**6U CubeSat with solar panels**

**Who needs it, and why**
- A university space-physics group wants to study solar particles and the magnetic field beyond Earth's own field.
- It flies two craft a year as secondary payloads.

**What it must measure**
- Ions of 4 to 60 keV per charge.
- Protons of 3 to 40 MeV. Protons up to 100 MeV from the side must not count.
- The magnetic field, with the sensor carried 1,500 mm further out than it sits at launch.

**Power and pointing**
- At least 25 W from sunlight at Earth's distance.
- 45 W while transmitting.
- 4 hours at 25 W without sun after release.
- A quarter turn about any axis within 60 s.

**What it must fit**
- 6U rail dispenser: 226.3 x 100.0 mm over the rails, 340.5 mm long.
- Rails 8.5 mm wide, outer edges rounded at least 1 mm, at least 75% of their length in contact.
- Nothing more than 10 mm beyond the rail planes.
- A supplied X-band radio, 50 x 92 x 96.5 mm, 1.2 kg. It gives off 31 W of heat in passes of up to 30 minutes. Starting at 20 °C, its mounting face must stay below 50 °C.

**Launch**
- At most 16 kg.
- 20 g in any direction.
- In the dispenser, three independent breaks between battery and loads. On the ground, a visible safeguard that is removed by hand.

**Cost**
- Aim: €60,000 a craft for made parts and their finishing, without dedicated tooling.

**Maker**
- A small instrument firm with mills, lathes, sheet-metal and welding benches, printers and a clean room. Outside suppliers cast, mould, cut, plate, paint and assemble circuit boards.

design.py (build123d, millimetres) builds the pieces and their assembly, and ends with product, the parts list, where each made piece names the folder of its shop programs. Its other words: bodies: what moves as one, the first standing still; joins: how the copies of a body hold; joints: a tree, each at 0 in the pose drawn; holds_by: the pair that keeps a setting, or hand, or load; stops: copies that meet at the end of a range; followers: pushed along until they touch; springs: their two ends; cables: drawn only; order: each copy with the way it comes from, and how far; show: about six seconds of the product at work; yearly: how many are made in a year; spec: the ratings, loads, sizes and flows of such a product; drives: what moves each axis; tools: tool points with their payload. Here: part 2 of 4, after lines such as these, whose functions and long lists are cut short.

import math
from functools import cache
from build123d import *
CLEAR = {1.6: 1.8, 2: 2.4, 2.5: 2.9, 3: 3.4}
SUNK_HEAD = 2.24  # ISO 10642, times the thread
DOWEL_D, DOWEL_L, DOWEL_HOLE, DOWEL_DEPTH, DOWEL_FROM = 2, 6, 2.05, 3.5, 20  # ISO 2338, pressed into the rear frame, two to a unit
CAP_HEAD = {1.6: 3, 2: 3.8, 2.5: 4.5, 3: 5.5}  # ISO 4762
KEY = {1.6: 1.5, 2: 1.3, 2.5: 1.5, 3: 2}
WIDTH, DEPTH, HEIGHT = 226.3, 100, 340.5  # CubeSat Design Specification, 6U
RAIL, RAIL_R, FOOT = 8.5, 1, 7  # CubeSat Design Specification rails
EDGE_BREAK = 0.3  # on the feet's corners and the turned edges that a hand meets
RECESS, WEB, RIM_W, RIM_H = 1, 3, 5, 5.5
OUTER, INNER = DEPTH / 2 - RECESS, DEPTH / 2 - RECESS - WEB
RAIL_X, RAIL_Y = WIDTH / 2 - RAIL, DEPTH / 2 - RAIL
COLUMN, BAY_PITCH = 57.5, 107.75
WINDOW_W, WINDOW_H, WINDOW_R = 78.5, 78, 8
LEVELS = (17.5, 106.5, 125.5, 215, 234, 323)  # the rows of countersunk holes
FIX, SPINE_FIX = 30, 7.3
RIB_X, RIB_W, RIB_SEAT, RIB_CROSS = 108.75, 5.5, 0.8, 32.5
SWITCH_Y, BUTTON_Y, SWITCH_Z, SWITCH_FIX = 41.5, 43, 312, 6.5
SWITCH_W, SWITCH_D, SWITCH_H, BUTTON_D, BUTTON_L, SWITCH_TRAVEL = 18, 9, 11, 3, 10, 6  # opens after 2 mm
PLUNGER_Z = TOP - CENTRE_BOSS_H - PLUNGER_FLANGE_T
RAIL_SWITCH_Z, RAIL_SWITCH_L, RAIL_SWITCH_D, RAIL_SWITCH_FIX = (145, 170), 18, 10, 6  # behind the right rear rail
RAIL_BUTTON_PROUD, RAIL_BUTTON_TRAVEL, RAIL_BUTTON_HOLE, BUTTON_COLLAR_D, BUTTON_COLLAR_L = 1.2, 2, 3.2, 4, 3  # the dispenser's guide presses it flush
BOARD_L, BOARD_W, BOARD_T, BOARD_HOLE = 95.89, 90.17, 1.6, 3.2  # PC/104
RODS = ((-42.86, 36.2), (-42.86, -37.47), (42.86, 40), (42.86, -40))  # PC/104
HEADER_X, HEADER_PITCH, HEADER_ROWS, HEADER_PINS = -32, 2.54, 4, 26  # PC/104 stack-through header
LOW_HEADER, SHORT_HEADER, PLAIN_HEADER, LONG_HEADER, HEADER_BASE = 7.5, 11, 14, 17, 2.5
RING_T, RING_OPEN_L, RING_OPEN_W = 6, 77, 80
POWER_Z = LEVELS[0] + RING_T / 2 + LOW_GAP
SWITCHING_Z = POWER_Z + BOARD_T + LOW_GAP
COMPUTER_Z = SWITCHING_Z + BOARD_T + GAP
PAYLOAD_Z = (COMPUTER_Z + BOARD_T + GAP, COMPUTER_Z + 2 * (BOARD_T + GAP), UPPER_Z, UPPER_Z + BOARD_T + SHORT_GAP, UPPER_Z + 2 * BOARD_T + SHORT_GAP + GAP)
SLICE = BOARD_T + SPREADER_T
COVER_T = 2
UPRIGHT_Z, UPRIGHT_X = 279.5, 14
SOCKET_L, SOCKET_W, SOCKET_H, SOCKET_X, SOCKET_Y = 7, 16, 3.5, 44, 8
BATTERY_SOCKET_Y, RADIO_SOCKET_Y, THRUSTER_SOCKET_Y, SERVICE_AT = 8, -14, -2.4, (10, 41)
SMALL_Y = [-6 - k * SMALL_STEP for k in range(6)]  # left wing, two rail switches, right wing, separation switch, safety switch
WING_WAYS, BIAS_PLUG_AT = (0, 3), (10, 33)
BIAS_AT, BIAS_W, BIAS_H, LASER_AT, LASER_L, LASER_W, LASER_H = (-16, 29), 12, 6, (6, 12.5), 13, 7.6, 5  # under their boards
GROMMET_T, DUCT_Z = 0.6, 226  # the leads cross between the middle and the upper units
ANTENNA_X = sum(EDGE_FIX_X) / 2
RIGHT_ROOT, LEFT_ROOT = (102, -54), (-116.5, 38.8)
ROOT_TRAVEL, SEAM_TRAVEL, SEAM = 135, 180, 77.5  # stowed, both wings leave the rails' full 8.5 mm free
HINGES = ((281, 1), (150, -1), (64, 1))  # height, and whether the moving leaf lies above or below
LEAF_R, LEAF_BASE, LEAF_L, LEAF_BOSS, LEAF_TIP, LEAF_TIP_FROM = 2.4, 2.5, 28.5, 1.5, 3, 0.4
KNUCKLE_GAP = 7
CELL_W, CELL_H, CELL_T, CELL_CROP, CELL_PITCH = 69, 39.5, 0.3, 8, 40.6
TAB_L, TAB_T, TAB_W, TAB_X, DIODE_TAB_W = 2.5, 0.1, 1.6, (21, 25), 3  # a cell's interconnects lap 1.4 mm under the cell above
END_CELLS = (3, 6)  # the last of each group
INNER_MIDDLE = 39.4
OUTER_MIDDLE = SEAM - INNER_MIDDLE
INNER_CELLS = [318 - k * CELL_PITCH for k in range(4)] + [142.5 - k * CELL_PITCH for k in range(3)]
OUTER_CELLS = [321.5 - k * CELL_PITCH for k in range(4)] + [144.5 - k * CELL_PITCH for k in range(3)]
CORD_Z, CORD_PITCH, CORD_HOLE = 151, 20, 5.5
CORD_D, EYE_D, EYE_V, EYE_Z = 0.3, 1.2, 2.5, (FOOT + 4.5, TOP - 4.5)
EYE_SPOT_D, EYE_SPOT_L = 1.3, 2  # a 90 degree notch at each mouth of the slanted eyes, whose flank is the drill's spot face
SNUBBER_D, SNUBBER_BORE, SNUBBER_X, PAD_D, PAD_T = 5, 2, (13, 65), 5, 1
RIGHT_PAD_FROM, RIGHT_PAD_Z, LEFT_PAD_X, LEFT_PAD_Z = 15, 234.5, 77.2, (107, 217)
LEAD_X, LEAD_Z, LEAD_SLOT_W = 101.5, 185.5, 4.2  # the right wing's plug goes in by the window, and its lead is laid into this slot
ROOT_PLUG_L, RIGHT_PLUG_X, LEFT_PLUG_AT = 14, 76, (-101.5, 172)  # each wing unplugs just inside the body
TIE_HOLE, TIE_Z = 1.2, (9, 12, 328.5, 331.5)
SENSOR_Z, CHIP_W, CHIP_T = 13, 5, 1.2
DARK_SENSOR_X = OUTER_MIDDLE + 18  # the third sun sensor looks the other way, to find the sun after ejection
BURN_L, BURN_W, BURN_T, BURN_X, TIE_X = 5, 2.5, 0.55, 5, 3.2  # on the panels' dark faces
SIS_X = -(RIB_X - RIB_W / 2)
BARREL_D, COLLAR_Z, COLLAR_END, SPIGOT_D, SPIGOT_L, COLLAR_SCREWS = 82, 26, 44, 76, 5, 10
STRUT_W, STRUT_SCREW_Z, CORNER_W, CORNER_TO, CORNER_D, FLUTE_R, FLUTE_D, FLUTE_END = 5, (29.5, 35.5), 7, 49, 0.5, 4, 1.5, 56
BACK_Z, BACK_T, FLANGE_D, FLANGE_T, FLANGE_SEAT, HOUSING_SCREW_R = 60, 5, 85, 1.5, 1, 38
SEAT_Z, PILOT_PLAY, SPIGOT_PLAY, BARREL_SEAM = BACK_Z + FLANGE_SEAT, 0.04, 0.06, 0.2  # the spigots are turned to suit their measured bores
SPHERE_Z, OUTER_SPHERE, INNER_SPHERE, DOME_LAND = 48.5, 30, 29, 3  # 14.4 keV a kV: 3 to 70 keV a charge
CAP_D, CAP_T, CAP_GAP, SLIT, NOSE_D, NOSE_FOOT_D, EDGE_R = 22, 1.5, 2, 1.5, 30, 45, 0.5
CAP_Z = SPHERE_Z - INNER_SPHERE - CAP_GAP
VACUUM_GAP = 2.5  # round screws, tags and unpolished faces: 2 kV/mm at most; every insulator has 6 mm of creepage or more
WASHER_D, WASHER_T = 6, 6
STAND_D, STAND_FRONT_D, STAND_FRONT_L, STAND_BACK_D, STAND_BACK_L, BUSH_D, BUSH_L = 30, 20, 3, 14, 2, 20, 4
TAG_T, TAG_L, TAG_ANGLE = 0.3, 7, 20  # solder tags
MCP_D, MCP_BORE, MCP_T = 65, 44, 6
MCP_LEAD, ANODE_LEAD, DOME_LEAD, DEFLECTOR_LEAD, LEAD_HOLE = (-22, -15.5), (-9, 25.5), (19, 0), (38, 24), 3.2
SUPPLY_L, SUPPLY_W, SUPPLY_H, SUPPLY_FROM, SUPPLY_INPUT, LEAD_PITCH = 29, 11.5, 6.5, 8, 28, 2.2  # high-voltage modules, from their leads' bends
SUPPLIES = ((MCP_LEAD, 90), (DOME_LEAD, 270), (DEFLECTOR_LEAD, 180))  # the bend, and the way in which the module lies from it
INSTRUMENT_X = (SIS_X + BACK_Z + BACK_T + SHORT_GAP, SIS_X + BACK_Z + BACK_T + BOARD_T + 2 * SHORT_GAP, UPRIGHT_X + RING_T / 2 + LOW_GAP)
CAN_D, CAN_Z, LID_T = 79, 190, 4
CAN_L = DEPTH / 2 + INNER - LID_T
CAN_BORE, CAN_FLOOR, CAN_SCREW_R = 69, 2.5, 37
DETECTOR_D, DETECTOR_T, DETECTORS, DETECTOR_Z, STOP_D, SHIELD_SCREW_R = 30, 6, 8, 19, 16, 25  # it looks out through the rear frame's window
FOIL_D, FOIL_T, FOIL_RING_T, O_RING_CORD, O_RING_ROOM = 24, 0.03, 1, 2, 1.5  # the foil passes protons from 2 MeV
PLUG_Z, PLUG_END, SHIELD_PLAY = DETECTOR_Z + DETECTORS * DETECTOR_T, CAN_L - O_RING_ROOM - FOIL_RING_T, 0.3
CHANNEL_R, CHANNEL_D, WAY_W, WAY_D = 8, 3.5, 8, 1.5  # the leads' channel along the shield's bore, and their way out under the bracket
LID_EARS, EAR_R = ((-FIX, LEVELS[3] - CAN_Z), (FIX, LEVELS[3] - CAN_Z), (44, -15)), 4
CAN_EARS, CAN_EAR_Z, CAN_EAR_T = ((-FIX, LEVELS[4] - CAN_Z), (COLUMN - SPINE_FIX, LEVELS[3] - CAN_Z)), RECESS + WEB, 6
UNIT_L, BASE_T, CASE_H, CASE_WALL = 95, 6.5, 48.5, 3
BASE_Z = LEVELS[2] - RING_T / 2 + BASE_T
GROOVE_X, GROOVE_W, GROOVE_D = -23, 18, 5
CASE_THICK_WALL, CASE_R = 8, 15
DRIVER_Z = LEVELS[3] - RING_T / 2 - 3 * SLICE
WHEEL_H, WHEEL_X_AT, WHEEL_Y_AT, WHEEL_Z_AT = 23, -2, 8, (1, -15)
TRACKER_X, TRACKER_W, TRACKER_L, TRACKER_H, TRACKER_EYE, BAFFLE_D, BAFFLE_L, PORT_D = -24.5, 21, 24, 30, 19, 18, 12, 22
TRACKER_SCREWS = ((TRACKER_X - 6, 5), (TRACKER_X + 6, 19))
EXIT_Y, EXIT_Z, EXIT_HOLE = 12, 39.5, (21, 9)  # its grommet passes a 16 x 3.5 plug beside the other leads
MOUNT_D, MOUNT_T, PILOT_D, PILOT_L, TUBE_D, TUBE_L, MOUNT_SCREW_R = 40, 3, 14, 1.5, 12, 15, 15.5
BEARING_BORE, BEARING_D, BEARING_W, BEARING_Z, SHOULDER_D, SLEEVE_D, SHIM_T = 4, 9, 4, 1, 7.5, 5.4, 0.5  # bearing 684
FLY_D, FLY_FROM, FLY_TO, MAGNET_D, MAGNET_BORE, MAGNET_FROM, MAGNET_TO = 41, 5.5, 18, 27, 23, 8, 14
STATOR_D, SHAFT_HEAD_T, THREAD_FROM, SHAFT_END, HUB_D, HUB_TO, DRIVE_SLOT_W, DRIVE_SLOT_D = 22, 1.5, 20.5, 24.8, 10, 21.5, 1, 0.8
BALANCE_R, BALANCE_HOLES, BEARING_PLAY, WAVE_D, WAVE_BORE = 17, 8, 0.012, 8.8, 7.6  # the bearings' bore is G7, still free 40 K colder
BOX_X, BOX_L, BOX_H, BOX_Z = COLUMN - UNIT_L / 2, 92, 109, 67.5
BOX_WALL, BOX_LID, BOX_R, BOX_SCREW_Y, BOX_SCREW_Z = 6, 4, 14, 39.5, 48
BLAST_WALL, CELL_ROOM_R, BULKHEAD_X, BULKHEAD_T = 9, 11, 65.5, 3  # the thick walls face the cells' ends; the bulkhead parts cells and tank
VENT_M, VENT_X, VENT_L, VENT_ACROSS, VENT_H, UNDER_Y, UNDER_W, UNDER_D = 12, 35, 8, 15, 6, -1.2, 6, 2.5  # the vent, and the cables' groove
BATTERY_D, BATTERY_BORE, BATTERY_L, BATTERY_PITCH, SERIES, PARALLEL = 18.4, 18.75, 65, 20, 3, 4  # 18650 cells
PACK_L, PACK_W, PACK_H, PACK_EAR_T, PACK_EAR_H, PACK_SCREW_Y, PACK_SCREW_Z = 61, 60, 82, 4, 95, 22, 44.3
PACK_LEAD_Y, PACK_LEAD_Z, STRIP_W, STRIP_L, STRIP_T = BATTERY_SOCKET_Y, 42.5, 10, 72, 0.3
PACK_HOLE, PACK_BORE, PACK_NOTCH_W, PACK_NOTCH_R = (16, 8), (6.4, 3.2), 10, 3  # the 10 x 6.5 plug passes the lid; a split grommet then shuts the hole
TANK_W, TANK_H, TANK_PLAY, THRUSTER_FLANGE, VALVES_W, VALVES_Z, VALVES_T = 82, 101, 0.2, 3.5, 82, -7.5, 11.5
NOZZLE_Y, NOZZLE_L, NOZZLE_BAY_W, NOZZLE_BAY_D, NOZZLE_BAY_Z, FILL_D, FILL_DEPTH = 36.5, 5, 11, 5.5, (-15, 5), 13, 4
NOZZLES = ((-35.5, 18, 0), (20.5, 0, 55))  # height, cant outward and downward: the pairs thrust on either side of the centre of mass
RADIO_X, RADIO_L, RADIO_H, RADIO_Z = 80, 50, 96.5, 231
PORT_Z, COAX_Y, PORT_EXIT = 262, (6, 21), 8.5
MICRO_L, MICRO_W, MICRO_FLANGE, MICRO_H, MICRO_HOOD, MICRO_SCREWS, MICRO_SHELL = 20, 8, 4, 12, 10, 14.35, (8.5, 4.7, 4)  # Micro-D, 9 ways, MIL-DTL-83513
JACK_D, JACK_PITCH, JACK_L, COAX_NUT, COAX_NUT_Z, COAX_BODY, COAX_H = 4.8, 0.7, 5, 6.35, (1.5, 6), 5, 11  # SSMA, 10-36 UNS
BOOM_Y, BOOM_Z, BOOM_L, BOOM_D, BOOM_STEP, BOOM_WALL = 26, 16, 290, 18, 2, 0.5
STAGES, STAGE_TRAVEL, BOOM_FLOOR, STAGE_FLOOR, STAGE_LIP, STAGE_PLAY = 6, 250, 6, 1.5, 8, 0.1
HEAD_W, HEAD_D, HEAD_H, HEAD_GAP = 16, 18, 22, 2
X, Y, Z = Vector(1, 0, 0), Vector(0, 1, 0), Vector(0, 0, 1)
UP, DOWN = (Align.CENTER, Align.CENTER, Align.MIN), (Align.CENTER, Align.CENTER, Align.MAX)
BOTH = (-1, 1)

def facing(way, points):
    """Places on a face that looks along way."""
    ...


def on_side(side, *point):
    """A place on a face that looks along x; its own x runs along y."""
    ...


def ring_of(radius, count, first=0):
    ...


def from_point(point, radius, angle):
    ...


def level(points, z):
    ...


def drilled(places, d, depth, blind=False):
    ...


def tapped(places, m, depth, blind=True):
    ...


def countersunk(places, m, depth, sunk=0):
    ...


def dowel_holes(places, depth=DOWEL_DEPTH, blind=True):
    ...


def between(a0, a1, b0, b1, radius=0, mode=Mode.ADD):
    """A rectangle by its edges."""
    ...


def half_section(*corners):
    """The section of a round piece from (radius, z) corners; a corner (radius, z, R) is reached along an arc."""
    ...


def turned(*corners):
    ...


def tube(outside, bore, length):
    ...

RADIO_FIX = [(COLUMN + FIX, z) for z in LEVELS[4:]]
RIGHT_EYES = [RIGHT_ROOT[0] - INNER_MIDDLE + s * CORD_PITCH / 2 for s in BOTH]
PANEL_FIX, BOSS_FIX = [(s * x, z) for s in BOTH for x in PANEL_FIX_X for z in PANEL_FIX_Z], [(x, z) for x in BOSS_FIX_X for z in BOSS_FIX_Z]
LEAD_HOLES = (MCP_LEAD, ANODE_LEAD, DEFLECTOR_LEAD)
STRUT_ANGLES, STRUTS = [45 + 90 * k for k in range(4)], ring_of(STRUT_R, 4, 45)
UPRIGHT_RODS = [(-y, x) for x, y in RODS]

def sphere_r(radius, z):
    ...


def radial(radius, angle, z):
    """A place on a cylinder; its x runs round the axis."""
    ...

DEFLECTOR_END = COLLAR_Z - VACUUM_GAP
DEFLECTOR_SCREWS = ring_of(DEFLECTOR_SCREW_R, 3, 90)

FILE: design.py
def make_deflector_washer():
    """One of three posts, which stand in wells of the collar."""
    return tube(WASHER_D, CLEAR[2.5], WASHER_T)


SPIGOT_Z, NOSE_Z, WELL_Z, WELL_D = COLLAR_END - SPIGOT_L, CAP_Z + SLIT, DEFLECTOR_END + WASHER_T, WASHER_D + 2 * VACUUM_GAP
RIM_Z = NOSE_Z + EDGE_R  # the aperture's rim is a full round, tangent to nose and sphere
RIM_R, RIM_SHARE = sphere_r(OUTER_SPHERE + EDGE_R, RIM_Z), OUTER_SPHERE / (OUTER_SPHERE + EDGE_R)
APERTURE_D, NECK_R = 2 * (RIM_R - EDGE_R), sphere_r(OUTER_SPHERE, SPIGOT_Z)
COLLAR = ((RIM_R, NOSE_Z, -EDGE_R), (NOSE_D / 2, NOSE_Z), (NOSE_FOOT_D / 2, COLLAR_Z), (BARREL_D / 2 - 0.3, COLLAR_Z), (BARREL_D / 2, COLLAR_Z + 0.3),
          (BARREL_D / 2, COLLAR_END), (SPIGOT_D / 2 + 0.3, COLLAR_END), (SPIGOT_D / 2, COLLAR_END - 0.3), (SPIGOT_D / 2, SPIGOT_Z),
          (NECK_R, SPIGOT_Z), (RIM_SHARE * RIM_R, SPHERE_Z - RIM_SHARE * (SPHERE_Z - RIM_Z), OUTER_SPHERE), (APERTURE_D / 2, RIM_Z, -EDGE_R))


def round_collar(diameter):
    return [facing((x, y, 0), [(x, y, COLLAR_END - SPIGOT_L / 2)])[0] for x, y in ring_of(diameter / 2, COLLAR_SCREWS)]


def along_struts(radius):
    return [radial(radius, angle, z) for angle in STRUT_ANGLES for z in STRUT_SCREW_Z]


def make_collar():
    """The crown of the analyser's outer sphere."""
    with BuildPart() as collar:
        revolve(half_section(*COLLAR), Axis.Z)
        drilled(facing(-Z, level(DEFLECTOR_SCREWS, COLLAR_Z)), WELL_D, WELL_Z - COLLAR_Z)
        tapped(facing(-Z, level(DEFLECTOR_SCREWS, WELL_Z)), 2.5, 5.8)
        drilled(round_collar(BARREL_D), CLEAR[2], (BARREL_D - SPIGOT_D) / 2 + 0.5)
        tapped(along_struts(BARREL_D / 2), 2, 5.8)
    return collar.part


SPIGOT_R, FLANGE_R, CAVITY_R = (SPIGOT_D - SPIGOT_PLAY) / 2, (FLANGE_D - PILOT_PLAY) / 2, MCP_D / 2 + VACUUM_GAP
HOUSING = ((NECK_R, SPIGOT_Z, OUTER_SPHERE), (SPIGOT_R - 0.3, SPIGOT_Z), (SPIGOT_R, SPIGOT_Z + 0.3), (SPIGOT_R, COLLAR_END + BARREL_SEAM),
           (BARREL_D / 2 - EDGE_BREAK, COLLAR_END + BARREL_SEAM), (BARREL_D / 2, COLLAR_END + BARREL_SEAM + EDGE_BREAK), (BARREL_D / 2, BACK_Z - FLANGE_T),
           (FLANGE_R - EDGE_BREAK, BACK_Z - FLANGE_T), (FLANGE_R, BACK_Z - FLANGE_T + EDGE_BREAK), (FLANGE_R, SEAT_Z - 0.3), (FLANGE_R - 0.3, SEAT_Z),
           (CAVITY_R, SEAT_Z), (CAVITY_R, SPHERE_Z), (OUTER_SPHERE + EDGE_R, SPHERE_Z), (sphere_r(OUTER_SPHERE, SPHERE_Z - EDGE_R), SPHERE_Z - EDGE_R, -EDGE_R))
HOUSING_SCREWS = ring_of(HOUSING_SCREW_R, 4)


def make_analyser_housing():
    """The rest of the outer sphere. Its spigot bottoms in the collar, and the two are polished across that joint; its flange is piloted in the back plate."""
    with BuildPart() as housing:
        revolve(half_section(*HOUSING), Axis.Z)
        with BuildSketch(Plane.XY.offset(COLLAR_END)):
            with Locations(*ring_of(BARREL_D / 2 - FLUTE_D + FLUTE_R, len(STRUTS), STRUT_ANGLES[0])):
                Circle(FLUTE_R)
        extrude(amount=FLUTE_END - COLLAR_END, mode=Mode.SUBTRACT)
        tapped(facing(Z, level(HOUSING_SCREWS, SEAT_Z)), 2.5, 6.8)
        tapped(round_collar(2 * SPIGOT_R), 2, 4)
    return housing.part


DOME_R, DOME_FLOOR = sphere_r(INNER_SPHERE, SPHERE_Z - DOME_LAND), SPHERE_Z - STAND_FRONT_L
DOME = ((0, DOME_FLOOR), (0, SPHERE_Z - INNER_SPHERE), (DOME_R, SPHERE_Z - DOME_LAND, -INNER_SPHERE), (DOME_R, SPHERE_Z - EDGE_R), (DOME_R - EDGE_R, SPHERE_Z, -EDGE_R),
        (STAND_FRONT_D / 2 + 0.3, SPHERE_Z), (STAND_FRONT_D / 2, SPHERE_Z - 0.3), (STAND_FRONT_D / 2, DOME_FLOOR))


def make_dome():
    """The analyser's inner electrode; its steel screw is its terminal."""
    with BuildPart() as dome:
        revolve(half_section(*DOME), Axis.Z)
        tapped(facing(Z, [(0, 0, DOME_FLOOR)]), 3, 6.5)
    return dome.part


STAND_FRONT_R, STAND_BACK_R, STAND_END = (STAND_FRONT_D - PILOT_PLAY / 2) / 2, (STAND_BACK_D - PILOT_PLAY / 2) / 2, BACK_Z + BACK_T + STAND_BACK_L
DOME_INSULATOR = ((CLEAR[3] / 2, DOME_FLOOR + 0.2), (STAND_FRONT_R - 0.3, DOME_FLOOR + 0.2), (STAND_FRONT_R, DOME_FLOOR + 0.5), (STAND_FRONT_R, SPHERE_Z),
                  (STAND_D / 2, SPHERE_Z), (STAND_D / 2, SEAT_Z), (STAND_BACK_R, SEAT_Z), (STAND_BACK_R, STAND_END - 0.3), (STAND_BACK_R - 0.3, STAND_END), (CLEAR[3] / 2, STAND_END))


def make_dome_insulator():
    """Its spigots centre the dome on the back plate: with the housing's pilot, within 0.04 mm of the outer sphere."""
    return turned(*DOME_INSULATOR)


DOME_BUSH = ((STAND_BACK_D / 2 + 0.3, 0), (BUSH_D / 2, 0), (BUSH_D / 2, BUSH_L), (CLEAR[3] / 2, BUSH_L), (CLEAR[3] / 2, STAND_BACK_L + 0.1),
             (STAND_BACK_D / 2, STAND_BACK_L + 0.1), (STAND_BACK_D / 2, 0.3))


def make_dome_bush():
    """Caps the insulator's end behind the back plate, under the dome's screw."""
    return turned(*DOME_BUSH)


def make_back_plate():
    """Carries the dome, the channel plate, the supplies and the boards, and is their common ground."""
    with BuildPart() as plate:
        with BuildSketch():
            RectangleRounded(BOARD_W, BOARD_L, 1)
        extrude(amount=BACK_T)
        drilled(facing(-Z, [(0, 0, 0)]), FLANGE_D, FLANGE_SEAT)
        drilled(facing(Z, [(0, 0, BACK_T)]), STAND_BACK_D, BACK_T)
        countersunk(facing(Z, level(HOUSING_SCREWS, BACK_T)), 2.5, BACK_T)
        tapped(facing(Z, level(UPRIGHT_RODS, BACK_T)), 3, BACK_T, blind=False)
        drilled(facing(Z, level(LEAD_HOLES, BACK_T)), LEAD_HOLE, BACK_T)
    return plate.part


# ================================================================ particle telescope
CAN = ((0, 0), (CAN_D / 2 - 0.3, 0), (CAN_D / 2, 0.3), (CAN_D / 2, CAN_L), (CAN_BORE / 2 + 0.5, CAN_L), (CAN_BORE / 2, CAN_L - 0.5), (CAN_BORE / 2, CAN_FLOOR), (0, CAN_FLOOR))
CAN_SCREWS, SHIELD_SCREWS = ring_of(CAN_SCREW_R, 6, 30), ring_of(SHIELD_SCREW_R, 4, 45)
CHANNEL_X = DETECTOR_D / 2 + CHANNEL_D - CHANNEL_R


def eared_disc(diameter, ears, blend):
    """A disc with ears at these x and z of the satellite, from the can's axis."""
    with BuildSketch() as outline:
        Circle(diameter / 2)
        for x, z in ears:
            SlotCenterPoint((0.75 * x, -0.75 * z), (x, -z), 2 * EAR_R)
        fillet([v for v in outline.vertices() if abs(math.hypot(v.X, v.Y) - diameter / 2) < 0.01 and abs(v.Y) > 0.01], blend)
    return outline.sketch


def make_telescope_can():
    """Two ears carry its closed front end on the front frame."""
    with BuildPart() as can:
        extrude(Pos(0, 0, CAN_EAR_Z) * eared_disc(CAN_D - 0.1, CAN_EARS, 5), amount=CAN_EAR_T)
        Cylinder(CAN_BORE / 2 + 1, CAN_L, align=UP, mode=Mode.SUBTRACT)
        revolve(half_section(*CAN), Axis.Z)
        tapped(facing(-Z, [(x, -z, CAN_EAR_Z) for x, z in CAN_EARS]), 2.5, CAN_EAR_T, blind=False)
        tapped(facing(Z, level(CAN_SCREWS, CAN_L)), 2, 5)
    return can.part


SHIELD_R, SHIELD_Z = CAN_BORE / 2 - 0.06, CAN_FLOOR + SHIELD_PLAY
SHIELD = ((0, SHIELD_Z), (SHIELD_R - 1, SHIELD_Z), (SHIELD_R, SHIELD_Z + 1), (SHIELD_R, CAN_L), (DETECTOR_D / 2 + 0.5, CAN_L), (DETECTOR_D / 2, CAN_L - 0.5),
          (DETECTOR_D / 2, DETECTOR_Z), (0, DETECTOR_Z))


def make_shield():
    with BuildPart() as shield:
        revolve(half_section(*SHIELD), Axis.Z)
        drilled(facing(Z, [(CHANNEL_X, 0, CAN_L)]), 2 * CHANNEL_R, CAN_L - DETECTOR_Z)
        tapped(facing(Z, level(SHIELD_SCREWS, CAN_L)), 3, 8)
    return shield.part


PLUG_R = DETECTOR_D / 2 - 0.06
SHIELD_PLUG = ((STOP_D / 2, PLUG_Z), (PLUG_R - 0.5, PLUG_Z), (PLUG_R, PLUG_Z + 0.5), (PLUG_R, PLUG_END), (FOIL_D / 2, PLUG_END), (STOP_D / 2, PLUG_Z + 2))


def make_shield_plug():
    """The collimator."""
    return turned(*SHIELD_PLUG)


def make_telescope_bracket():
    """Carries can and shield on the rear frame, and clamps foil, collimator and detectors through an O-ring."""
    with BuildPart() as bracket:
        extrude(eared_disc(CAN_D, LID_EARS, 3.5), amount=LID_T)
        drilled(facing(Z, [(0, 0, LID_T)]), FOIL_D + 1, LID_T)
        with BuildSketch():
            SlotCenterPoint((CAN_D / 2, 0), (DETECTOR_D / 2 + CHANNEL_D, 0), WAY_W)
        extrude(amount=WAY_D, mode=Mode.SUBTRACT)
        countersunk(facing(Z, level(CAN_SCREWS, LID_T)), 2, LID_T)
        countersunk(facing(Z, level(SHIELD_SCREWS, LID_T)), 3, LID_T)
        tapped(facing(Z, [(x, -z, LID_T) for x, z in LID_EARS]), 2.5, LID_T, blind=False)
        dowel_holes(facing(Z, [(s * DOWEL_FROM, CAN_Z - LEVELS[3], LID_T) for s in BOTH]), LID_T, blind=False)
    return bracket.part


# ================================================================ attitude unit
MOUNT_SCREWS = ring_of(MOUNT_SCREW_R, 3, 60)
WHEEL_SEATS = (Location(Plane((UNIT_L / 2 - CASE_WALL, WHEEL_X_AT, WHEEL_H), x_dir=(0, 1, 1), z_dir=-X)),
               Location(Plane((WHEEL_Y_AT, INNER - CASE_WALL, WHEEL_H), x_dir=(-1, 0, 1), z_dir=-Y)),
               Location(Plane((*WHEEL_Z_AT, 0), x_dir=Y, z_dir=Z)))
FLIP = Rot(180, 0, 0)
EYE_MOUTHS = [(x - COLUMN + s * EYE_V, CORD_Z - BASE_Z) for x in RIGHT_EYES for s in BOTH]


def behind_seat(seat, wall, points):
    return [seat * Pos(x, y, -wall) * FLIP for x, y in points]


def wheel_seat(seat, wall):
    drilled(behind_seat(seat, wall, [(0, 0)]), PILOT_D, wall)
    countersunk(behind_seat(seat, wall, MOUNT_SCREWS), 2.5, wall)


def make_attitude_base():
    with BuildPart() as base:
        with BuildSketch():
            RectangleRounded(UNIT_L, 2 * INNER, 1)
        extrude(amount=-BASE_T)
        countersunk(facing(-Z, level(RODS, -BASE_T)), 3, BASE_T)
        countersunk(facing(-Z, level(TRACKER_SCREWS, -BASE_T)), 2.5, BASE_T)
        wheel_seat(WHEEL_SEATS[2], BASE_T)
        for s in BOTH:
            tapped(facing(s * Y, [(t * FIX, s * INNER, LEVELS[2] - BASE_Z) for t in BOTH]), 2.5, 6)
        dowel_holes(facing(Y, [(s * DOWEL_FROM, INNER, LEVELS[2] - BASE_Z) for s in BOTH]))
    return base.part


def make_attitude_case():
    with BuildPart() as case:
        with BuildSketch():
            RectangleRounded(UNIT_L, 2 * INNER, 1)
            between(GROOVE_X - GROOVE_W / 2, GROOVE_X + GROOVE_W / 2, -INNER, GROOVE_D - INNER, mode=Mode.SUBTRACT)
        extrude(amount=CASE_H)
        with BuildSketch():
            between(CASE_THICK_WALL - UNIT_L / 2, UNIT_L / 2 - CASE_WALL, CASE_THICK_WALL - INNER, INNER - CASE_WALL, CASE_R)
        extrude(amount=CASE_H - CASE_WALL, mode=Mode.SUBTRACT)
        tapped(facing(-Z, level(RODS, 0)) + facing(Z, level(RODS, CASE_H)), 3, 8)
        for seat in WHEEL_SEATS[:2]:
            wheel_seat(seat, CASE_WALL)
        drilled(facing(Y, [(TRACKER_X, INNER, TRACKER_EYE)]), PORT_D, CASE_THICK_WALL + 1)
        with BuildSketch(Plane.YZ.offset(-UNIT_L / 2)):
            with Locations((EXIT_Y, EXIT_Z)):
                SlotOverall(*EXIT_HOLE)
        extrude(amount=CASE_THICK_WALL, mode=Mode.SUBTRACT)
        with Locations(*[(x, -INNER, z) for x, z in EYE_MOUTHS]):
            Box(EYE_SPOT_D * math.sqrt(2), EYE_SPOT_D * math.sqrt(2), EYE_SPOT_L, rotation=(0, 0, 45), mode=Mode.SUBTRACT)
        with Locations(*facing(-Y, [(x, -INNER, z + s * EYE_SPOT_L / 2) for x, z in EYE_MOUTHS for s in BOTH])):
            Cone(0, EYE_SPOT_D, EYE_SPOT_D, align=DOWN, mode=Mode.SUBTRACT)
        for s in BOTH:  # each of the cord's eyes is two holes that meet in the wall
            starts = [(x - COLUMN + s * (EYE_V + EYE_D), -INNER - EYE_D, CORD_Z - BASE_Z) for x in RIGHT_EYES]
            drilled(facing(s * X - Y, starts), EYE_D, (EYE_V + EYE_D) * math.sqrt(2) + EYE_D, blind=True)
    return case.part


PILOT_R, TUBE_R, SEAT_R = PILOT_D / 2 - 0.04, TUBE_D / 2 - 0.02, (BEARING_D + BEARING_PLAY) / 2
WHEEL_MOUNT = ((SHOULDER_D / 2, -PILOT_L), (PILOT_R - 0.3, -PILOT_L), (PILOT_R, 0.3 - PILOT_L), (PILOT_R, 0), (MOUNT_D / 2, 0), (MOUNT_D / 2, MOUNT_T), (TUBE_R, MOUNT_T),
               (TUBE_R, TUBE_L - 0.3), (TUBE_R - 0.3, TUBE_L), (SEAT_R + 0.3, TUBE_L), (SEAT_R, TUBE_L - 0.3), (SEAT_R, BEARING_Z), (SHOULDER_D / 2, BEARING_Z))


def make_wheel_mount():
    """One bore takes both bearings. The lower outer ring is bonded on the shoulder; the upper one slides, and a wave spring between them
    preloads the pair with 25 N, which 0.1 mm of scatter changes by 0.6 N. At 20 g the rotor asks 19 N."""
    with BuildPart() as mount:
        revolve(half_section(*WHEEL_MOUNT), Axis.Z)
        tapped(facing(-Z, level(MOUNT_SCREWS, 0)), 2.5, MOUNT_T, blind=False)
    return mount.part


HUB_Z = TUBE_L + SHIM_T
FLYWHEEL = ((MAGNET_D / 2 + 0.3, FLY_FROM), (FLY_D / 2 - 0.3, FLY_FROM), (FLY_D / 2, FLY_FROM + 0.3), (FLY_D / 2, FLY_TO - 0.3), (FLY_D / 2 - 0.3, FLY_TO),
            (HUB_D / 2, FLY_TO), (HUB_D / 2, HUB_TO), (BEARING_BORE / 2, HUB_TO), (BEARING_BORE / 2, HUB_Z + 0.3), (BEARING_BORE / 2 + 0.3, HUB_Z),
            (MAGNET_BORE / 2, HUB_Z), (MAGNET_BORE / 2, MAGNET_TO), (MAGNET_D / 2, MAGNET_TO), (MAGNET_D / 2, FLY_FROM + 0.3))


def make_flywheel():
    """With its magnets 24 kg mm2: 15 mN m s at 6,000 rpm. The bore is H7 on the shaft's h5; it is balanced, once mounted, by set screws in the rim's holes."""
    with BuildPart() as flywheel:
        revolve(half_section(*FLYWHEEL), Axis.Z)
        tapped(facing(Z, level(ring_of(BALANCE_R, BALANCE_HOLES), FLY_TO)), 2, 4)
    return flywheel.part


WHEEL_SHAFT = ((0, BEARING_Z - SHAFT_HEAD_T), (SLEEVE_D / 2, BEARING_Z - SHAFT_HEAD_T), (SLEEVE_D / 2, BEARING_Z), (BEARING_BORE / 2, BEARING_Z),
               (BEARING_BORE / 2, THREAD_FROM - 0.3), (BEARING_BORE / 2 - 0.3, THREAD_FROM), (1.5, THREAD_FROM), (1.5, SHAFT_END - 0.35), (1.15, SHAFT_END), (0, SHAFT_END))


def make_wheel_shaft():
    """A screwdriver in the head's slot holds it while the nut is tightened."""
    with BuildPart() as shaft:
        revolve(half_section(*WHEEL_SHAFT), Axis.Z)
        with Locations((0, 0, BEARING_Z - SHAFT_HEAD_T)):
            Box(2 * SLEEVE_D, DRIVE_SLOT_W, DRIVE_SLOT_D, align=UP, mode=Mode.SUBTRACT)
    return shaft.part


SLEEVE_L, SLEEVE_BORE = TUBE_L - BEARING_Z - 2 * BEARING_W, 4.1


def make_bearing_sleeve():
    """The nut clamps the inner rings on it, so they need no tight seat, and the bearings keep their radial play."""
    return tube(SLEEVE_D, SLEEVE_BORE, SLEEVE_L)


# ================================================================ battery
BOX_SCREWS = [(s * BOX_SCREW_Y, t * BOX_SCREW_Z) for s in BOTH for t in BOTH]
PACK_SCREWS = [(s * PACK_SCREW_Y, t * PACK_SCREW_Z) for s in BOTH for t in BOTH]
BATTERY_X = [PACK_L / 2 + (k - (SERIES - 1) / 2) * BATTERY_PITCH for k in range(SERIES)]
BATTERY_Z = [(k - (PARALLEL - 1) / 2) * BATTERY_PITCH for k in range(PARALLEL)]


def box_outline():
    RectangleRounded(2 * INNER, BOX_H, 1)
    between(UNDER_Y - UNDER_W / 2, UNDER_Y + UNDER_W / 2, -BOX_H, UNDER_D - BOX_H / 2, mode=Mode.SUBTRACT)


def make_battery_case():
    """Two rooms: one for the cells, vented through the rear wall, and one for the thruster's tank."""
    with BuildPart() as case:
        with BuildSketch(Plane.YZ.offset(BOX_LID)):
            box_outline()
        extrude(amount=BOX_L - BOX_LID)
        with BuildSketch(Plane.YZ):
            RectangleRounded(2 * (INNER - BLAST_WALL), BOX_H - 2 * BOX_WALL, CELL_ROOM_R)
        extrude(amount=BULKHEAD_X, mode=Mode.SUBTRACT)
        with BuildSketch(Plane.YZ.offset(BULKHEAD_X + BULKHEAD_T)):
            RectangleRounded(TANK_W, TANK_H, BOX_R)
        extrude(amount=BOX_L, mode=Mode.SUBTRACT)
        tapped(facing(X, [(BOX_L, y, z) for y, z in BOX_SCREWS]) + facing(-X, [(BOX_LID, y, z) for y, z in BOX_SCREWS]), 3, 8)
        tapped(facing(Y, [(VENT_X, INNER, 0)]), VENT_M, BLAST_WALL, blind=False)
        dowel_holes(facing(Y, [(COLUMN + s * DOWEL_FROM - BOX_X, INNER, LEVELS[0] - BOX_Z) for s in BOTH]))
        for s in BOTH:
            tapped(facing(s * Y, [(COLUMN + t * FIX - BOX_X, s * INNER, LEVELS[0] - BOX_Z) for t in BOTH] + [(COLUMN - FIX - BOX_X, s * INNER, LEVELS[1] - BOX_Z)]), 2.5, 6)
            tapped(facing(s * Y, [(COLUMN + FIX - BOX_X, s * INNER, LEVELS[1] - BOX_Z)]), 2.5, BOX_WALL + 2, blind=False)
    return case.part


def make_battery_lid():
    """Carries the cell block."""
    with BuildPart() as lid:
        with BuildSketch(Plane.YZ):
            box_outline()
        extrude(amount=BOX_LID)
        countersunk(facing(-X, [(0, y, z) for y, z in BOX_SCREWS]), 3, BOX_LID)
        tapped(facing(-X, [(0, y, z) for y, z in PACK_SCREWS]), 3, BOX_LID, blind=False)
        with BuildSketch(Plane.YZ):
            with Locations((PACK_LEAD_Y, PACK_LEAD_Z)):
                SlotOverall(*PACK_HOLE)
        extrude(amount=BOX_LID, mode=Mode.SUBTRACT)
    return lid.part


def make_cell_block():
    """Holds the sleeved cells apart, evens their heat, and takes up that of a failing cell."""
    with BuildPart() as block:
        with BuildSketch(Plane.XZ) as outline:
            between(0, PACK_L, -PACK_H / 2, PACK_H / 2)
            between(0, PACK_EAR_T, -PACK_EAR_H / 2, PACK_EAR_H / 2)
            with Locations(*[(x, z) for x in BATTERY_X for z in BATTERY_Z]):
                Circle(BATTERY_BORE / 2, mode=Mode.SUBTRACT)
        extrude(amount=PACK_W / 2, both=True)
        drilled(facing(X, [(PACK_EAR_T, y, z) for y, z in PACK_SCREWS]), CLEAR[3], PACK_EAR_T)
        with BuildSketch(Plane.YZ):  # the leads are laid in from above
            between(PACK_LEAD_Y - PACK_NOTCH_W / 2, PACK_LEAD_Y + PACK_NOTCH_W / 2, PACK_H / 2, PACK_EAR_H, PACK_NOTCH_R)
        extrude(amount=PACK_EAR_T, mode=Mode.SUBTRACT)
    return block.part


def strip(width):
    with BuildPart() as piece:
        with BuildSketch():
            RectangleRounded(width, STRIP_L, 2)
        extrude(amount=STRIP_T)
    return piece.part


def make_end_strip():
    return strip(STRIP_W)


def make_link_strip():
    return strip(STRIP_W + BATTERY_PITCH)


# ================================================================ bought parts
def key_socket(z, across, depth):
    with BuildSketch(Plane.XY.offset(z)) as socket:
        RegularPolygon(across / 2, 6, major_radius=False)
    extrude(socket.sketch, amount=-depth, mode=Mode.SUBTRACT)


@cache
def sunk_screw(m, length):
    with BuildPart() as screw:
        revolve(half_section((0, 0), (0, -length), (m / 2, -length), (m / 2, (1 - SUNK_HEAD) * m / 2), (SUNK_HEAD * m / 2, 0)), Axis.Z)
        key_socket(0, KEY[m], 0.4 * m)
    return screw.part


@cache
def cap_screw(m, length):
    with BuildPart() as screw:
        Cylinder(CAP_HEAD[m] / 2, m, align=UP)
        Cylinder(m / 2, length, align=DOWN)
        key_socket(m, KEY[m] + (0.5 if m > 2 else 0), 0.55 * m)
    return screw.part


@cache
def pan_screw(m, length, head_d, head_h):
    with BuildPart() as screw:
        Cylinder(head_d / 2, head_h, align=UP)
        fillet(screw.edges().sort_by(Axis.Z)[-1], 0.5 * head_h)
        Cylinder(m / 2, length, align=DOWN)
        with Locations((0, 0, head_h)):
            for turn in (0, 90):
                Box(0.45 * head_d, 0.12 * head_d, 0.6 * head_h, rotation=(0, 0, turn), align=DOWN, mode=Mode.SUBTRACT)
    return screw.part


def dowel():
    with BuildPart() as pin:
        Cylinder(DOWEL_D / 2, DOWEL_L, align=UP)
        chamfer(pin.edges().filter_by(GeomType.CIRCLE), 0.2)
    return pin.part


def o_ring():
    with BuildPart() as ring:
        Torus((DETECTOR_D - O_RING_CORD) / 2, O_RING_CORD / 2)
    return ring.part


def solder_tag(m):
    with BuildPart() as tag:
        with BuildSketch():
            Circle(m)
            between(0, TAG_L, -1, 1, 0.5)
            Circle(m / 2 + 0.1, mode=Mode.SUBTRACT)
        extrude(amount=TAG_T)
    return tag.part


def battery_vent():
    """A hollow plug with a sintered disc in its head."""
    with BuildPart() as vent:
        with BuildSketch():
            RegularPolygon(VENT_ACROSS / 2, 6, major_radius=False)
        extrude(amount=VENT_H)
        Cylinder(VENT_M / 2, VENT_L, align=DOWN)
        drilled(facing(Z, [(0, 0, VENT_H)]), VENT_M, 1)
        drilled(facing(-Z, [(0, 0, -VENT_L)]), VENT_M - 4, VENT_L + VENT_H / 2)
    return vent.part


def slab(length, width, height):
    with BuildPart() as piece:
        Box(length, width, height, align=UP)
    return piece.part


def nut(height):
    with BuildPart() as piece:
        with BuildSketch():
            RegularPolygon(2.75, 6, major_radius=False)
            Circle(1.5, mode=Mode.SUBTRACT)
        extrude(amount=height)
    return piece.part


def rod(length):
    with BuildPart() as piece:
        Cylinder(1.5, length, align=DOWN)
    return piece.part

def header(height, open_top=False, ribbed=False):
    """ribbed: each pin of the two outer rows has a rib of its own above the base."""
    with BuildPart() as piece:
        Box(HEADER_ROWS * HEADER_PITCH, HEADER_PINS * HEADER_PITCH, height, align=UP)
        if ribbed:
            with BuildSketch(Plane.XY.offset(HEADER_BASE)):
                with GridLocations(HEADER_ROWS * HEADER_PITCH, HEADER_PITCH, 2, HEADER_PINS - 1):
                    Rectangle(HEADER_PITCH, 1)
            extrude(amount=height, mode=Mode.SUBTRACT)
        if open_top:
            with BuildSketch(Plane.XY.offset(height)):
                with GridLocations(HEADER_PITCH, HEADER_PITCH, HEADER_ROWS, HEADER_PINS):
                    Rectangle(1, 1)
            extrude(amount=-2, mode=Mode.SUBTRACT)
    return piece.part


def harness_socket(length=SOCKET_L, width=SOCKET_W, height=SOCKET_H):
    """A keyed socket with its plug in, from the middle of the plug's lower edge; the leads leave toward +x."""
    with BuildPart() as piece:
        with BuildSketch():
            between(-length, 0, -width / 2, width / 2)
        extrude(amount=height)
        with Locations((-length / 4, 0, height)):
            Box(length / 2, width / 4, 0.5, align=DOWN, mode=Mode.SUBTRACT)
    return piece.part


def solar_cell(last=False):
    """From the middle of its top edge, where the front contact's interconnects stand. Those of the next cell lie in the step of its back;
    the last cell of a group has interconnects of its own there."""
    step = TAB_L - (CELL_PITCH - CELL_H) + 0.2 - CELL_H
    with BuildPart() as cell:
        with BuildSketch() as outline:
            between(-CELL_W / 2, CELL_W / 2, -CELL_H, 0)
            chamfer(outline.vertices().group_by(Axis.Y)[0], CELL_CROP)
        extrude(amount=CELL_T)
        with BuildSketch():
            between(-CELL_W, CELL_W, -CELL_H, step)
        extrude(amount=TAB_T, mode=Mode.SUBTRACT)
        with BuildSketch():
            between(-DIODE_TAB_W / 2, DIODE_TAB_W / 2, 0, TAB_L)
            for x in [s * x for s in BOTH for x in TAB_X]:
                for y0, y1 in [(0, TAB_L)] + [(-CELL_H - TAB_L, step)] * last:
                    between(x - TAB_W / 2, x + TAB_W / 2, y0, y1)
        extrude(amount=TAB_T)
    return cell.part


def detector():
    """A silicon disc 1.5 thick, depleted at 390 V, in a carrier that stacks and passes the bias on to the next."""
    rim = DETECTOR_D / 2 - 0.1
    return turned((0, 2), (9, 2), (9, 0), (rim, 0), (rim, DETECTOR_T), (9, DETECTOR_T), (9, 3.5), (0, 3.5))


def entrance_foil():
    rim = DETECTOR_D / 2 - 0.1
    return turned((0, 0), (rim, 0), (rim, FOIL_RING_T), (FOIL_D / 2, FOIL_RING_T), (FOIL_D / 2, FOIL_T), (0, FOIL_T))


def wing_pad():
    return turned((0, 0), (0, -PAD_T), (PAD_D / 2 - 0.4, -PAD_T), (PAD_D / 2, 0))


def sun_sensor():
    """A pinhole over four quadrants: it gives both angles of the sun."""
    with BuildPart() as piece:
        Box(CHIP_W, CHIP_W, CHIP_T, align=UP)
        drilled(facing(Z, [(0, 0, CHIP_T)]), 3, 0.3)
    return piece.part


SWITCH_TOP = PLUNGER_Z - SWITCH_TRAVEL - 0.5 - SWITCH_Z


def switch_body():
    """From the line of its two screws; it lies on the frame at +y."""
    with BuildPart() as body:
        with Locations((0, 0, SWITCH_TOP)):
            Box(SWITCH_W, SWITCH_D, SWITCH_H, align=DOWN)
        drilled(facing(Z, [(0, BUTTON_Y - SWITCH_Y, SWITCH_TOP)]), BUTTON_D + 0.1, BUTTON_L - 0.5)
        drilled(facing(Y, [(s * SWITCH_FIX, SWITCH_D / 2, 0) for s in BOTH]), 2.5, 7)
    return body.part


def switch_button():
    with BuildPart() as button:
        Cylinder(BUTTON_D / 2, BUTTON_L, align=DOWN)
    return button.part


def rail_switch_body():
    """From the face that lies on the rail; the button works along z."""
    with BuildPart() as body:
        Box(RIB_W, RAIL_SWITCH_L, RAIL_SWITCH_D, align=DOWN)
        drilled(facing(Z, [(0, 0, 0)]), BUTTON_COLLAR_D + 0.1, BUTTON_COLLAR_L + RAIL_BUTTON_TRAVEL)
        drilled(facing(Z, [(0, s * RAIL_SWITCH_FIX, 0) for s in BOTH]), 2, 5)
    return body.part


def rail_switch_button():
    r, tip = BUTTON_D / 2, RAIL + RAIL_BUTTON_PROUD
    return turned((0, -BUTTON_COLLAR_L), (BUTTON_COLLAR_D / 2, -BUTTON_COLLAR_L), (BUTTON_COLLAR_D / 2, 0), (r, 0), (r, tip - r), (0, tip, -r))


def stator():
    """On its Hall sensor board, whose tail takes the lead."""
    with BuildPart() as piece:
        with BuildSketch(Plane.XY.offset(MOUNT_T)):
            Circle(STATOR_D / 2)
            between(0, MOUNT_D / 2, -3, 3)
        extrude(amount=1.6)
        with BuildSketch(Plane.XY.offset(MOUNT_T)):
            Circle(TUBE_D / 2 + 1.5)
        extrude(amount=MAGNET_TO - MOUNT_T)
        with BuildSketch(Plane.XY.offset(MAGNET_FROM)):
            Circle(STATOR_D / 2)
            with PolarLocations(STATOR_D / 2, 9):
                Rectangle(5, 1.2, mode=Mode.SUBTRACT)
        extrude(amount=MAGNET_TO - MAGNET_FROM)
        drilled(facing(Z, [(0, 0, MAGNET_TO)]), TUBE_D, MAGNET_TO)
    return piece.part


def star_tracker():
    with BuildPart() as tracker:
        with BuildSketch():
            between(-TRACKER_W / 2, TRACKER_W / 2, 0, TRACKER_L, 2)
        extrude(amount=TRACKER_H)
        with Locations(*facing(Y, [(0, TRACKER_L, TRACKER_EYE)])):
            Cylinder(BAFFLE_D / 2, BAFFLE_L, align=UP)
            Cone(4, BAFFLE_D / 2 - 1, BAFFLE_L, align=UP, mode=Mode.SUBTRACT)
        drilled(facing(-Z, [(x - TRACKER_X, y, 0) for x, y in TRACKER_SCREWS]), 2.5, 7)
    return tracker.part


def battery_cell():
    return turned((0, 0), (BATTERY_D / 2, 0), (BATTERY_D / 2, BATTERY_L - 1.2), (3.3, BATTERY_L - 1.2), (3.3, BATTERY_L), (0, BATTERY_L))


def grommet(hole, wall):
    """A sleeve that lines a cable's hole; its collar lies on z = 0."""
    r, bore = hole / 2, hole / 2 - GROMMET_T
    return turned((bore, -wall), (r, -wall), (r, 0), (r + GROMMET_T, 0), (r + GROMMET_T, GROMMET_T), (bore, GROMMET_T))


def oval_grommet(hole, bore, wall):
    """hole and bore: length along x, and width. Its collar lies on z = 0."""
    with BuildPart() as piece:
        with BuildSketch():
            SlotOverall(*hole)
        extrude(amount=-wall)
        with BuildSketch():
            SlotOverall(*(size + 2 * GROMMET_T for size in hole))
        extrude(amount=GROMMET_T)
        with BuildSketch():
            SlotOverall(*bore)
        extrude(amount=wall, both=True, mode=Mode.SUBTRACT)
    return piece.part


def edge_grommet():
    """Lines the front frame's slot, and is open toward the window."""
    mouth = COLUMN + WINDOW_W / 2 - LEAD_X
    with BuildPart() as piece:
        with BuildSketch(Plane.XZ):
            SlotCenterPoint((mouth, 0), (0, 0), LEAD_SLOT_W)
            SlotCenterPoint((mouth, 0), (0, 0), LEAD_SLOT_W - 2 * GROMMET_T, mode=Mode.SUBTRACT)
            between(3 * mouth, mouth, -LEAD_SLOT_W, LEAD_SLOT_W, mode=Mode.SUBTRACT)
        extrude(amount=WEB)
    return piece.part


def thruster_module():
    """From the underside of its flange; the tank lies toward -x."""
    face = THRUSTER_FLANGE + VALVES_T
    with BuildPart() as module:
        with BuildSketch(Plane.YZ):
            RectangleRounded(2 * INNER, BOX_H, 1)
        extrude(amount=THRUSTER_FLANGE)
        with BuildSketch(Plane.YZ):
            RectangleRounded(TANK_W - 2 * TANK_PLAY, TANK_H - 2 * TANK_PLAY, BOX_R)
        extrude(amount=BULKHEAD_X + BULKHEAD_T + TANK_PLAY - BOX_L)
        with BuildSketch(Plane.YZ.offset(THRUSTER_FLANGE)):
            with Locations((0, VALVES_Z)):
                RectangleRounded(VALVES_W, VALVES_W, BOX_R)
        extrude(amount=VALVES_T)
        with BuildSketch(Plane.YZ.offset(face)):  # the nozzles stand in bays
            for s in BOTH:
                for z, *_ in NOZZLES:
                    between(s * (VALVES_W / 2 - NOZZLE_BAY_W), s * VALVES_W, z + NOZZLE_BAY_Z[0], z + NOZZLE_BAY_Z[1], 3)
        extrude(amount=-NOZZLE_BAY_D, mode=Mode.SUBTRACT)
        countersunk(facing(X, [(THRUSTER_FLANGE, y, z) for y, z in BOX_SCREWS]), 3, THRUSTER_FLANGE)
        for s in BOTH:
            for z, outward, downward in NOZZLES:
                with Locations(Pos(face - NOZZLE_BAY_D - 0.5, s * NOZZLE_Y, z) * Rot(0, 0, s * outward) * Rot(0, 90 + downward, 0)):
                    Cylinder(2, NOZZLE_L, align=UP)
                    with Locations((0, 0, NOZZLE_L - 3)):
                        Cone(0.2, 1.5, 3, align=UP, mode=Mode.SUBTRACT)
        drilled(facing(X, [(face, 0, 0)]), FILL_D, FILL_DEPTH)
        with BuildSketch(Plane.YZ.offset(face - FILL_DEPTH)):  # fill valve
            RegularPolygon(4, 6)
        extrude(amount=3)
    return module.part


RADIO_HOLES = [(x - RADIO_X, s, z - RADIO_Z) for x, z in RADIO_FIX for s in BOTH]
RADIO_PORTS = [on_side(1, RADIO_L / 2, y, PORT_Z - RADIO_Z) for y in (RADIO_SOCKET_Y, *COAX_Y)]  # power and data, transmit, receive
JACKSCREWS = [Pos(s * MICRO_SCREWS / 2, 0, 0) for s in BOTH]


def transponder():
    with BuildPart() as radio:
        Box(RADIO_L, 2 * INNER, RADIO_H, align=UP)
        with BuildSketch(Plane.XY.offset(RADIO_H)):
            for s in BOTH:
                between(RADIO_L / 2 - 10, RADIO_L / 2 - 4, s * 24, s * 36, 2)
        extrude(amount=-1, mode=Mode.SUBTRACT)
        for x, s, z in RADIO_HOLES:
            drilled(facing(s * Y, [(x, s * INNER, z)]), 2.5, 7)
        drilled(facing(Y, [(x - RADIO_X, INNER, z - RADIO_Z) for x, z in BOSS_FIX]), 3, 9)
        with Locations(RADIO_PORTS[0]):
            Box(*MICRO_SHELL, align=DOWN, mode=Mode.SUBTRACT)
        drilled([RADIO_PORTS[0] * screw for screw in JACKSCREWS], 2, 5)
        with Locations(*RADIO_PORTS[1:]):
            Cylinder(JACK_D / 2, JACK_L, align=UP)
    return radio.part


def radio_plug():
    """From the face that lies on the transponder; the leads leave its hood toward -y."""
    with BuildPart() as plug:
        with BuildSketch():
            RectangleRounded(MICRO_L, MICRO_W, 1)
        extrude(amount=MICRO_FLANGE)
        Box(MICRO_HOOD, MICRO_W, MICRO_H, align=UP)
        Box(*(size - 0.2 for size in MICRO_SHELL), align=DOWN)
        drilled([Pos(0, 0, MICRO_FLANGE) * screw for screw in JACKSCREWS], CLEAR[2], MICRO_FLANGE)
    return plug.part


def coaxial_plug():
    """Its nut draws it onto the jack's end; the lead leaves toward -y."""
    with BuildPart() as plug:
        with BuildSketch(Plane.XY.offset(COAX_NUT_Z[0])):
            RegularPolygon(COAX_NUT / 2, 6, major_radius=False)
        extrude(amount=COAX_NUT_Z[1] - COAX_NUT_Z[0])
        with BuildSketch(Plane.XY.offset(COAX_NUT_Z[1])):
            Rectangle(COAX_BODY, COAX_BODY)
        extrude(amount=COAX_H - COAX_NUT_Z[1])
        drilled(facing(-Z, [(0, 0, 0)]), JACK_D, JACK_L)
    return plug.part


BOOM_FEET = [(s * SPINE_FIX, z - BOOM_Z) for z in LEVELS[2:4] for s in BOTH]


def boom_section(stage):
    """Stage 0 is the housing. Each tube has a piston below, and a lip above that stops the next one's piston."""
    r, z0 = (BOOM_D - stage * BOOM_STEP) / 2, BOOM_FLOOR + (stage - 1) * STAGE_FLOOR if stage else 0
    piston, lip_z = r + (BOOM_STEP - STAGE_PLAY) / 2 - BOOM_WALL, BOOM_L - STAGE_LIP
    outside = ((0, z0), (piston, z0), (piston, lip_z - STAGE_TRAVEL), (r, lip_z - STAGE_TRAVEL)) if stage else ((0, 0), (r, 0))
    if stage == STAGES:
        return outside + ((r, BOOM_L + HEAD_GAP), (0, BOOM_L + HEAD_GAP))
    lip, floor = r - (BOOM_STEP - STAGE_PLAY) / 2, BOOM_FLOOR + stage * STAGE_FLOOR
    return outside + ((r, BOOM_L), (lip, BOOM_L), (lip, lip_z), (r - BOOM_WALL, lip_z), (r - BOOM_WALL, floor), (0, floor))


def boom_housing():
    with BuildPart() as housing:
        for z in LEVELS[2:4]:
            with BuildSketch(Plane.XY.offset(z - BOOM_Z)):
                between(-BOOM_D / 2 - 0.4, BOOM_D / 2 + 0.4, 0, INNER - BOOM_Y)
                Circle(BOOM_D / 2 - BOOM_WALL / 2, mode=Mode.SUBTRACT)
            extrude(amount=4, both=True)
        revolve(half_section(*boom_section(0)), Axis.Z)
        drilled(facing(Y, [(x, INNER - BOOM_Y, z) for x, z in BOOM_FEET]), 2.5, 7)
    return housing.part


def magnetometer():
    with BuildPart() as head:
        with BuildSketch():
            RectangleRounded(HEAD_W, HEAD_D, 3)
        extrude(amount=HEAD_H)
    return head.part


# ================================================================ places
def named(piece, *numbers):
    return [f"{piece}-{n}" for n in numbers]


def span(piece, first, count):
    return named(piece, *range(first, first + count))


def on_rods(place):
    return [place * Pos(x, y, 0) for x, y in RODS]


def in_stack(z):
    return Pos(-COLUMN, 0, z)


def over_unit(z):
    return Pos(COLUMN, 0, z)


def upright(x):
    return Location(Plane((x, 0, UPRIGHT_Z), x_dir=Z, z_dir=X))


def on_frame(side, points, y=OUTER):
    return facing(side * Y, [(x, side * y, z) for x, z in points])


TURN = Rot(0, 0, 180)
SIS = Location(Plane((SIS_X, 0, UPRIGHT_Z), x_dir=Y, z_dir=X))
TELESCOPE = Location(Plane((-COLUMN, -DEPTH / 2, CAN_Z), x_dir=X, z_dir=Y))
UNIT = Pos(COLUMN, 0, BASE_Z)
WHEELS = [UNIT * seat for seat in WHEEL_SEATS]
BOX = Pos(BOX_X, 0, BOX_Z)
PACK = BOX * Pos(BOX_LID, 0, 0)
BOOM = Pos(0, BOOM_Y, BOOM_Z)
RADIO = Pos(RADIO_X, 0, RADIO_Z)
STOWED = (Pos(*RIGHT_ROOT, 0) * Rot(0, 0, -180), Pos(*LEFT_ROOT, 0) * Rot(0, 0, 270))
WINGS = (STOWED[0] * Rot(0, 0, ROOT_TRAVEL), STOWED[1] * Rot(0, 0, -ROOT_TRAVEL))
ON_PANEL = Location(Plane((0, LEAF_BASE + BOARD_T, 0), x_dir=X, z_dir=-Y))
INNERS, OUTERS = [w * ON_PANEL for w in WINGS], [w * Pos(SEAM, 0, 0) * ON_PANEL for w in WINGS]
CELL_FACES = (Pos(0, 0, BOARD_T), Rot(0, 180, 0))  # the wings are alike but for the face that bears the cells
LEAF_LINES = ((0, 1), (SEAM, -1), (SEAM, 1))  # on the root, on the inner and on the outer side of the seam
LEAVES = [w * Pos(x, 0, z + side * way * KNUCKLE_GAP / 2) * Rot(0, 90 - 90 * side * way, 0) for w in WINGS for x, side in LEAF_LINES for z, way in HINGES]
KNUCKLES = [w * Pos(x, 0, z) for w in WINGS for x in (0, SEAM) for z, _ in HINGES]
LEFT_HANDED = [way * closing < 0 for closing in (-1, -1, 1, -1) for _, way in HINGES]  # closing winds each spring tighter
BRACKETS = [[s * Pos(0, 0, z - way * KNUCKLE_GAP / 2) for z, way in HINGES] for s in STOWED]
STACK_Z = (POWER_Z, SWITCHING_Z, COMPUTER_Z, *PAYLOAD_Z)
DRIVERS = [over_unit(DRIVER_Z + k * SLICE) for k in range(3)] + [upright(INSTRUMENT_X[2] + k * SLICE) for k in (1, 2, 3)]
RADIO_COVER_X = INSTRUMENT_X[2] + 4 * SLICE
MOUTH_X = SOCKET_X + SOCKET_L / 2
SOCKETS = ([in_stack(z + BOARD_T) * Pos(MOUTH_X, SOCKET_Y, 0) for z in STACK_Z[2:]]
           + [b * Pos(-MOUTH_X, SOCKET_Y, BOARD_T) * TURN for b in DRIVERS + [upright(x) for x in INSTRUMENT_X]])
POWER_SOCKETS = [in_stack(z + BOARD_T) * Pos(MOUTH_X, y, 0) for z, y in ((POWER_Z, BATTERY_SOCKET_Y), (SWITCHING_Z, RADIO_SOCKET_Y))]
SMALL_SOCKETS = [in_stack(z + BOARD_T) * Pos(MOUTH_X, y, 0) for z, y in [(POWER_Z, y) for y in SMALL_Y] + [(SWITCHING_Z, THRUSTER_SOCKET_Y)]]
SERVICE_SOCKET = in_stack(POWER_Z + BOARD_T) * Pos(*SERVICE_AT, 0) * Rot(0, 0, 90) * Pos(SOCKET_L / 2, 0, 0)  # reached through the rear frame's window
BIAS_SOCKET = in_stack(STACK_Z[7] + BOARD_T) * Pos(*BIAS_PLUG_AT, 0)
PUMP_LASER = in_stack(STACK_Z[5]) * Pos(*LASER_AT, 0) * FLIP
RAIL_SWITCHES = [Location(Plane((RIB_X, RAIL_Y, z), x_dir=X, z_dir=Y)) for z in RAIL_SWITCH_Z]
BUSH_END = BACK_Z + BACK_T + BUSH_L
MODULES = [SIS * Pos(*from_point(bend, SUPPLY_FROM + SUPPLY_L / 2, way), BACK_Z + BACK_T) * Rot(0, 0, way) for bend, way in SUPPLIES]
SUPPLY_WIRES = [[from_point(from_point(bend, SUPPLY_INPUT, way), k * LEAD_PITCH, way + 90) for k in (-1, 0, 1)] for bend, way in SUPPLIES]
HEADERS = [in_stack(z + BOARD_T) * Pos(HEADER_X, 0, 0) for z in STACK_Z]
ANTENNAS = [Pos(s * ANTENNA_X, 0, FOOT - BOARD_T) * Rot(0, 0, 90 + 90 * s) for s in BOTH]
STACK_TOPS = (in_stack(STACK_Z[-1] + BOARD_T), over_unit(LEVELS[3] + RING_T / 2 + COVER_T), upright(RADIO_COVER_X + COVER_T), upright(INSTRUMENT_X[1] + BOARD_T))
BATTERIES = [PACK * facing(s * Y, [(x, -s * BATTERY_L / 2, z)])[0] for x, s in zip(BATTERY_X, (1, -1, 1)) for z in BATTERY_Z]
CELLS = [(panel * Pos(x, z, 0) * face, k in END_CELLS) for inner, outer, face in zip(INNERS, OUTERS, CELL_FACES)
         for panel, x, tops in ((inner, INNER_MIDDLE, INNER_CELLS), (outer, OUTER_MIDDLE, OUTER_CELLS)) for k, z in enumerate(tops)]
TIE_RESISTORS = [panel * Pos(OUTER_MIDDLE + s * TIE_X, z, 0) * face for panel, face in zip(OUTERS, CELL_FACES[::-1]) for z in TIE_Z[::3] for s in BOTH]
BURN_RESISTORS = [panel * Pos(x + s * BURN_X, CORD_Z, 0) * face * Rot(0, 0, 90)
                  for panel, x, face in zip((INNERS[0], OUTERS[1]), (INNER_MIDDLE, OUTER_MIDDLE), CELL_FACES[::-1]) for s in BOTH]
# One sensor on each wing looks with the cells. It is covered while the wing is stowed, and so also tells that it has opened.
SUN_SENSORS = [OUTERS[0] * Pos(OUTER_MIDDLE, SENSOR_Z, BOARD_T), INNERS[1] * Pos(INNER_MIDDLE, CORD_Z, 0) * FLIP,
               OUTERS[1] * Pos(DARK_SENSOR_X, SENSOR_Z, BOARD_T)]
ROOT_PLUGS = (Pos(RIGHT_PLUG_X, SMALL_Y[WING_WAYS[1]], BASE_Z + CASE_H), Location(Plane((LEFT_PLUG_AT[0], INNER, LEFT_PLUG_AT[1]), x_dir=Z, z_dir=-Y)))
SNUBBERS = [(x, z) for x in SNUBBER_X for z in EYE_Z] + [(INNER_MIDDLE, CORD_Z)]
RIGHT_PADS = [(OUTER_MIDDLE + s * RIGHT_PAD_FROM, z) for s in BOTH for z in EYE_Z] + [(OUTER_MIDDLE, RIGHT_PAD_Z)]  # they meet the front frame's web
LEFT_PADS = SNUBBERS[:4] + [(LEFT_PAD_X, z) for z in LEFT_PAD_Z]  # they meet the ribs


def on_cells(side, x):
    return PACK * Location(Plane((x, side * BATTERY_L / 2, 0), x_dir=X, z_dir=side * Y))
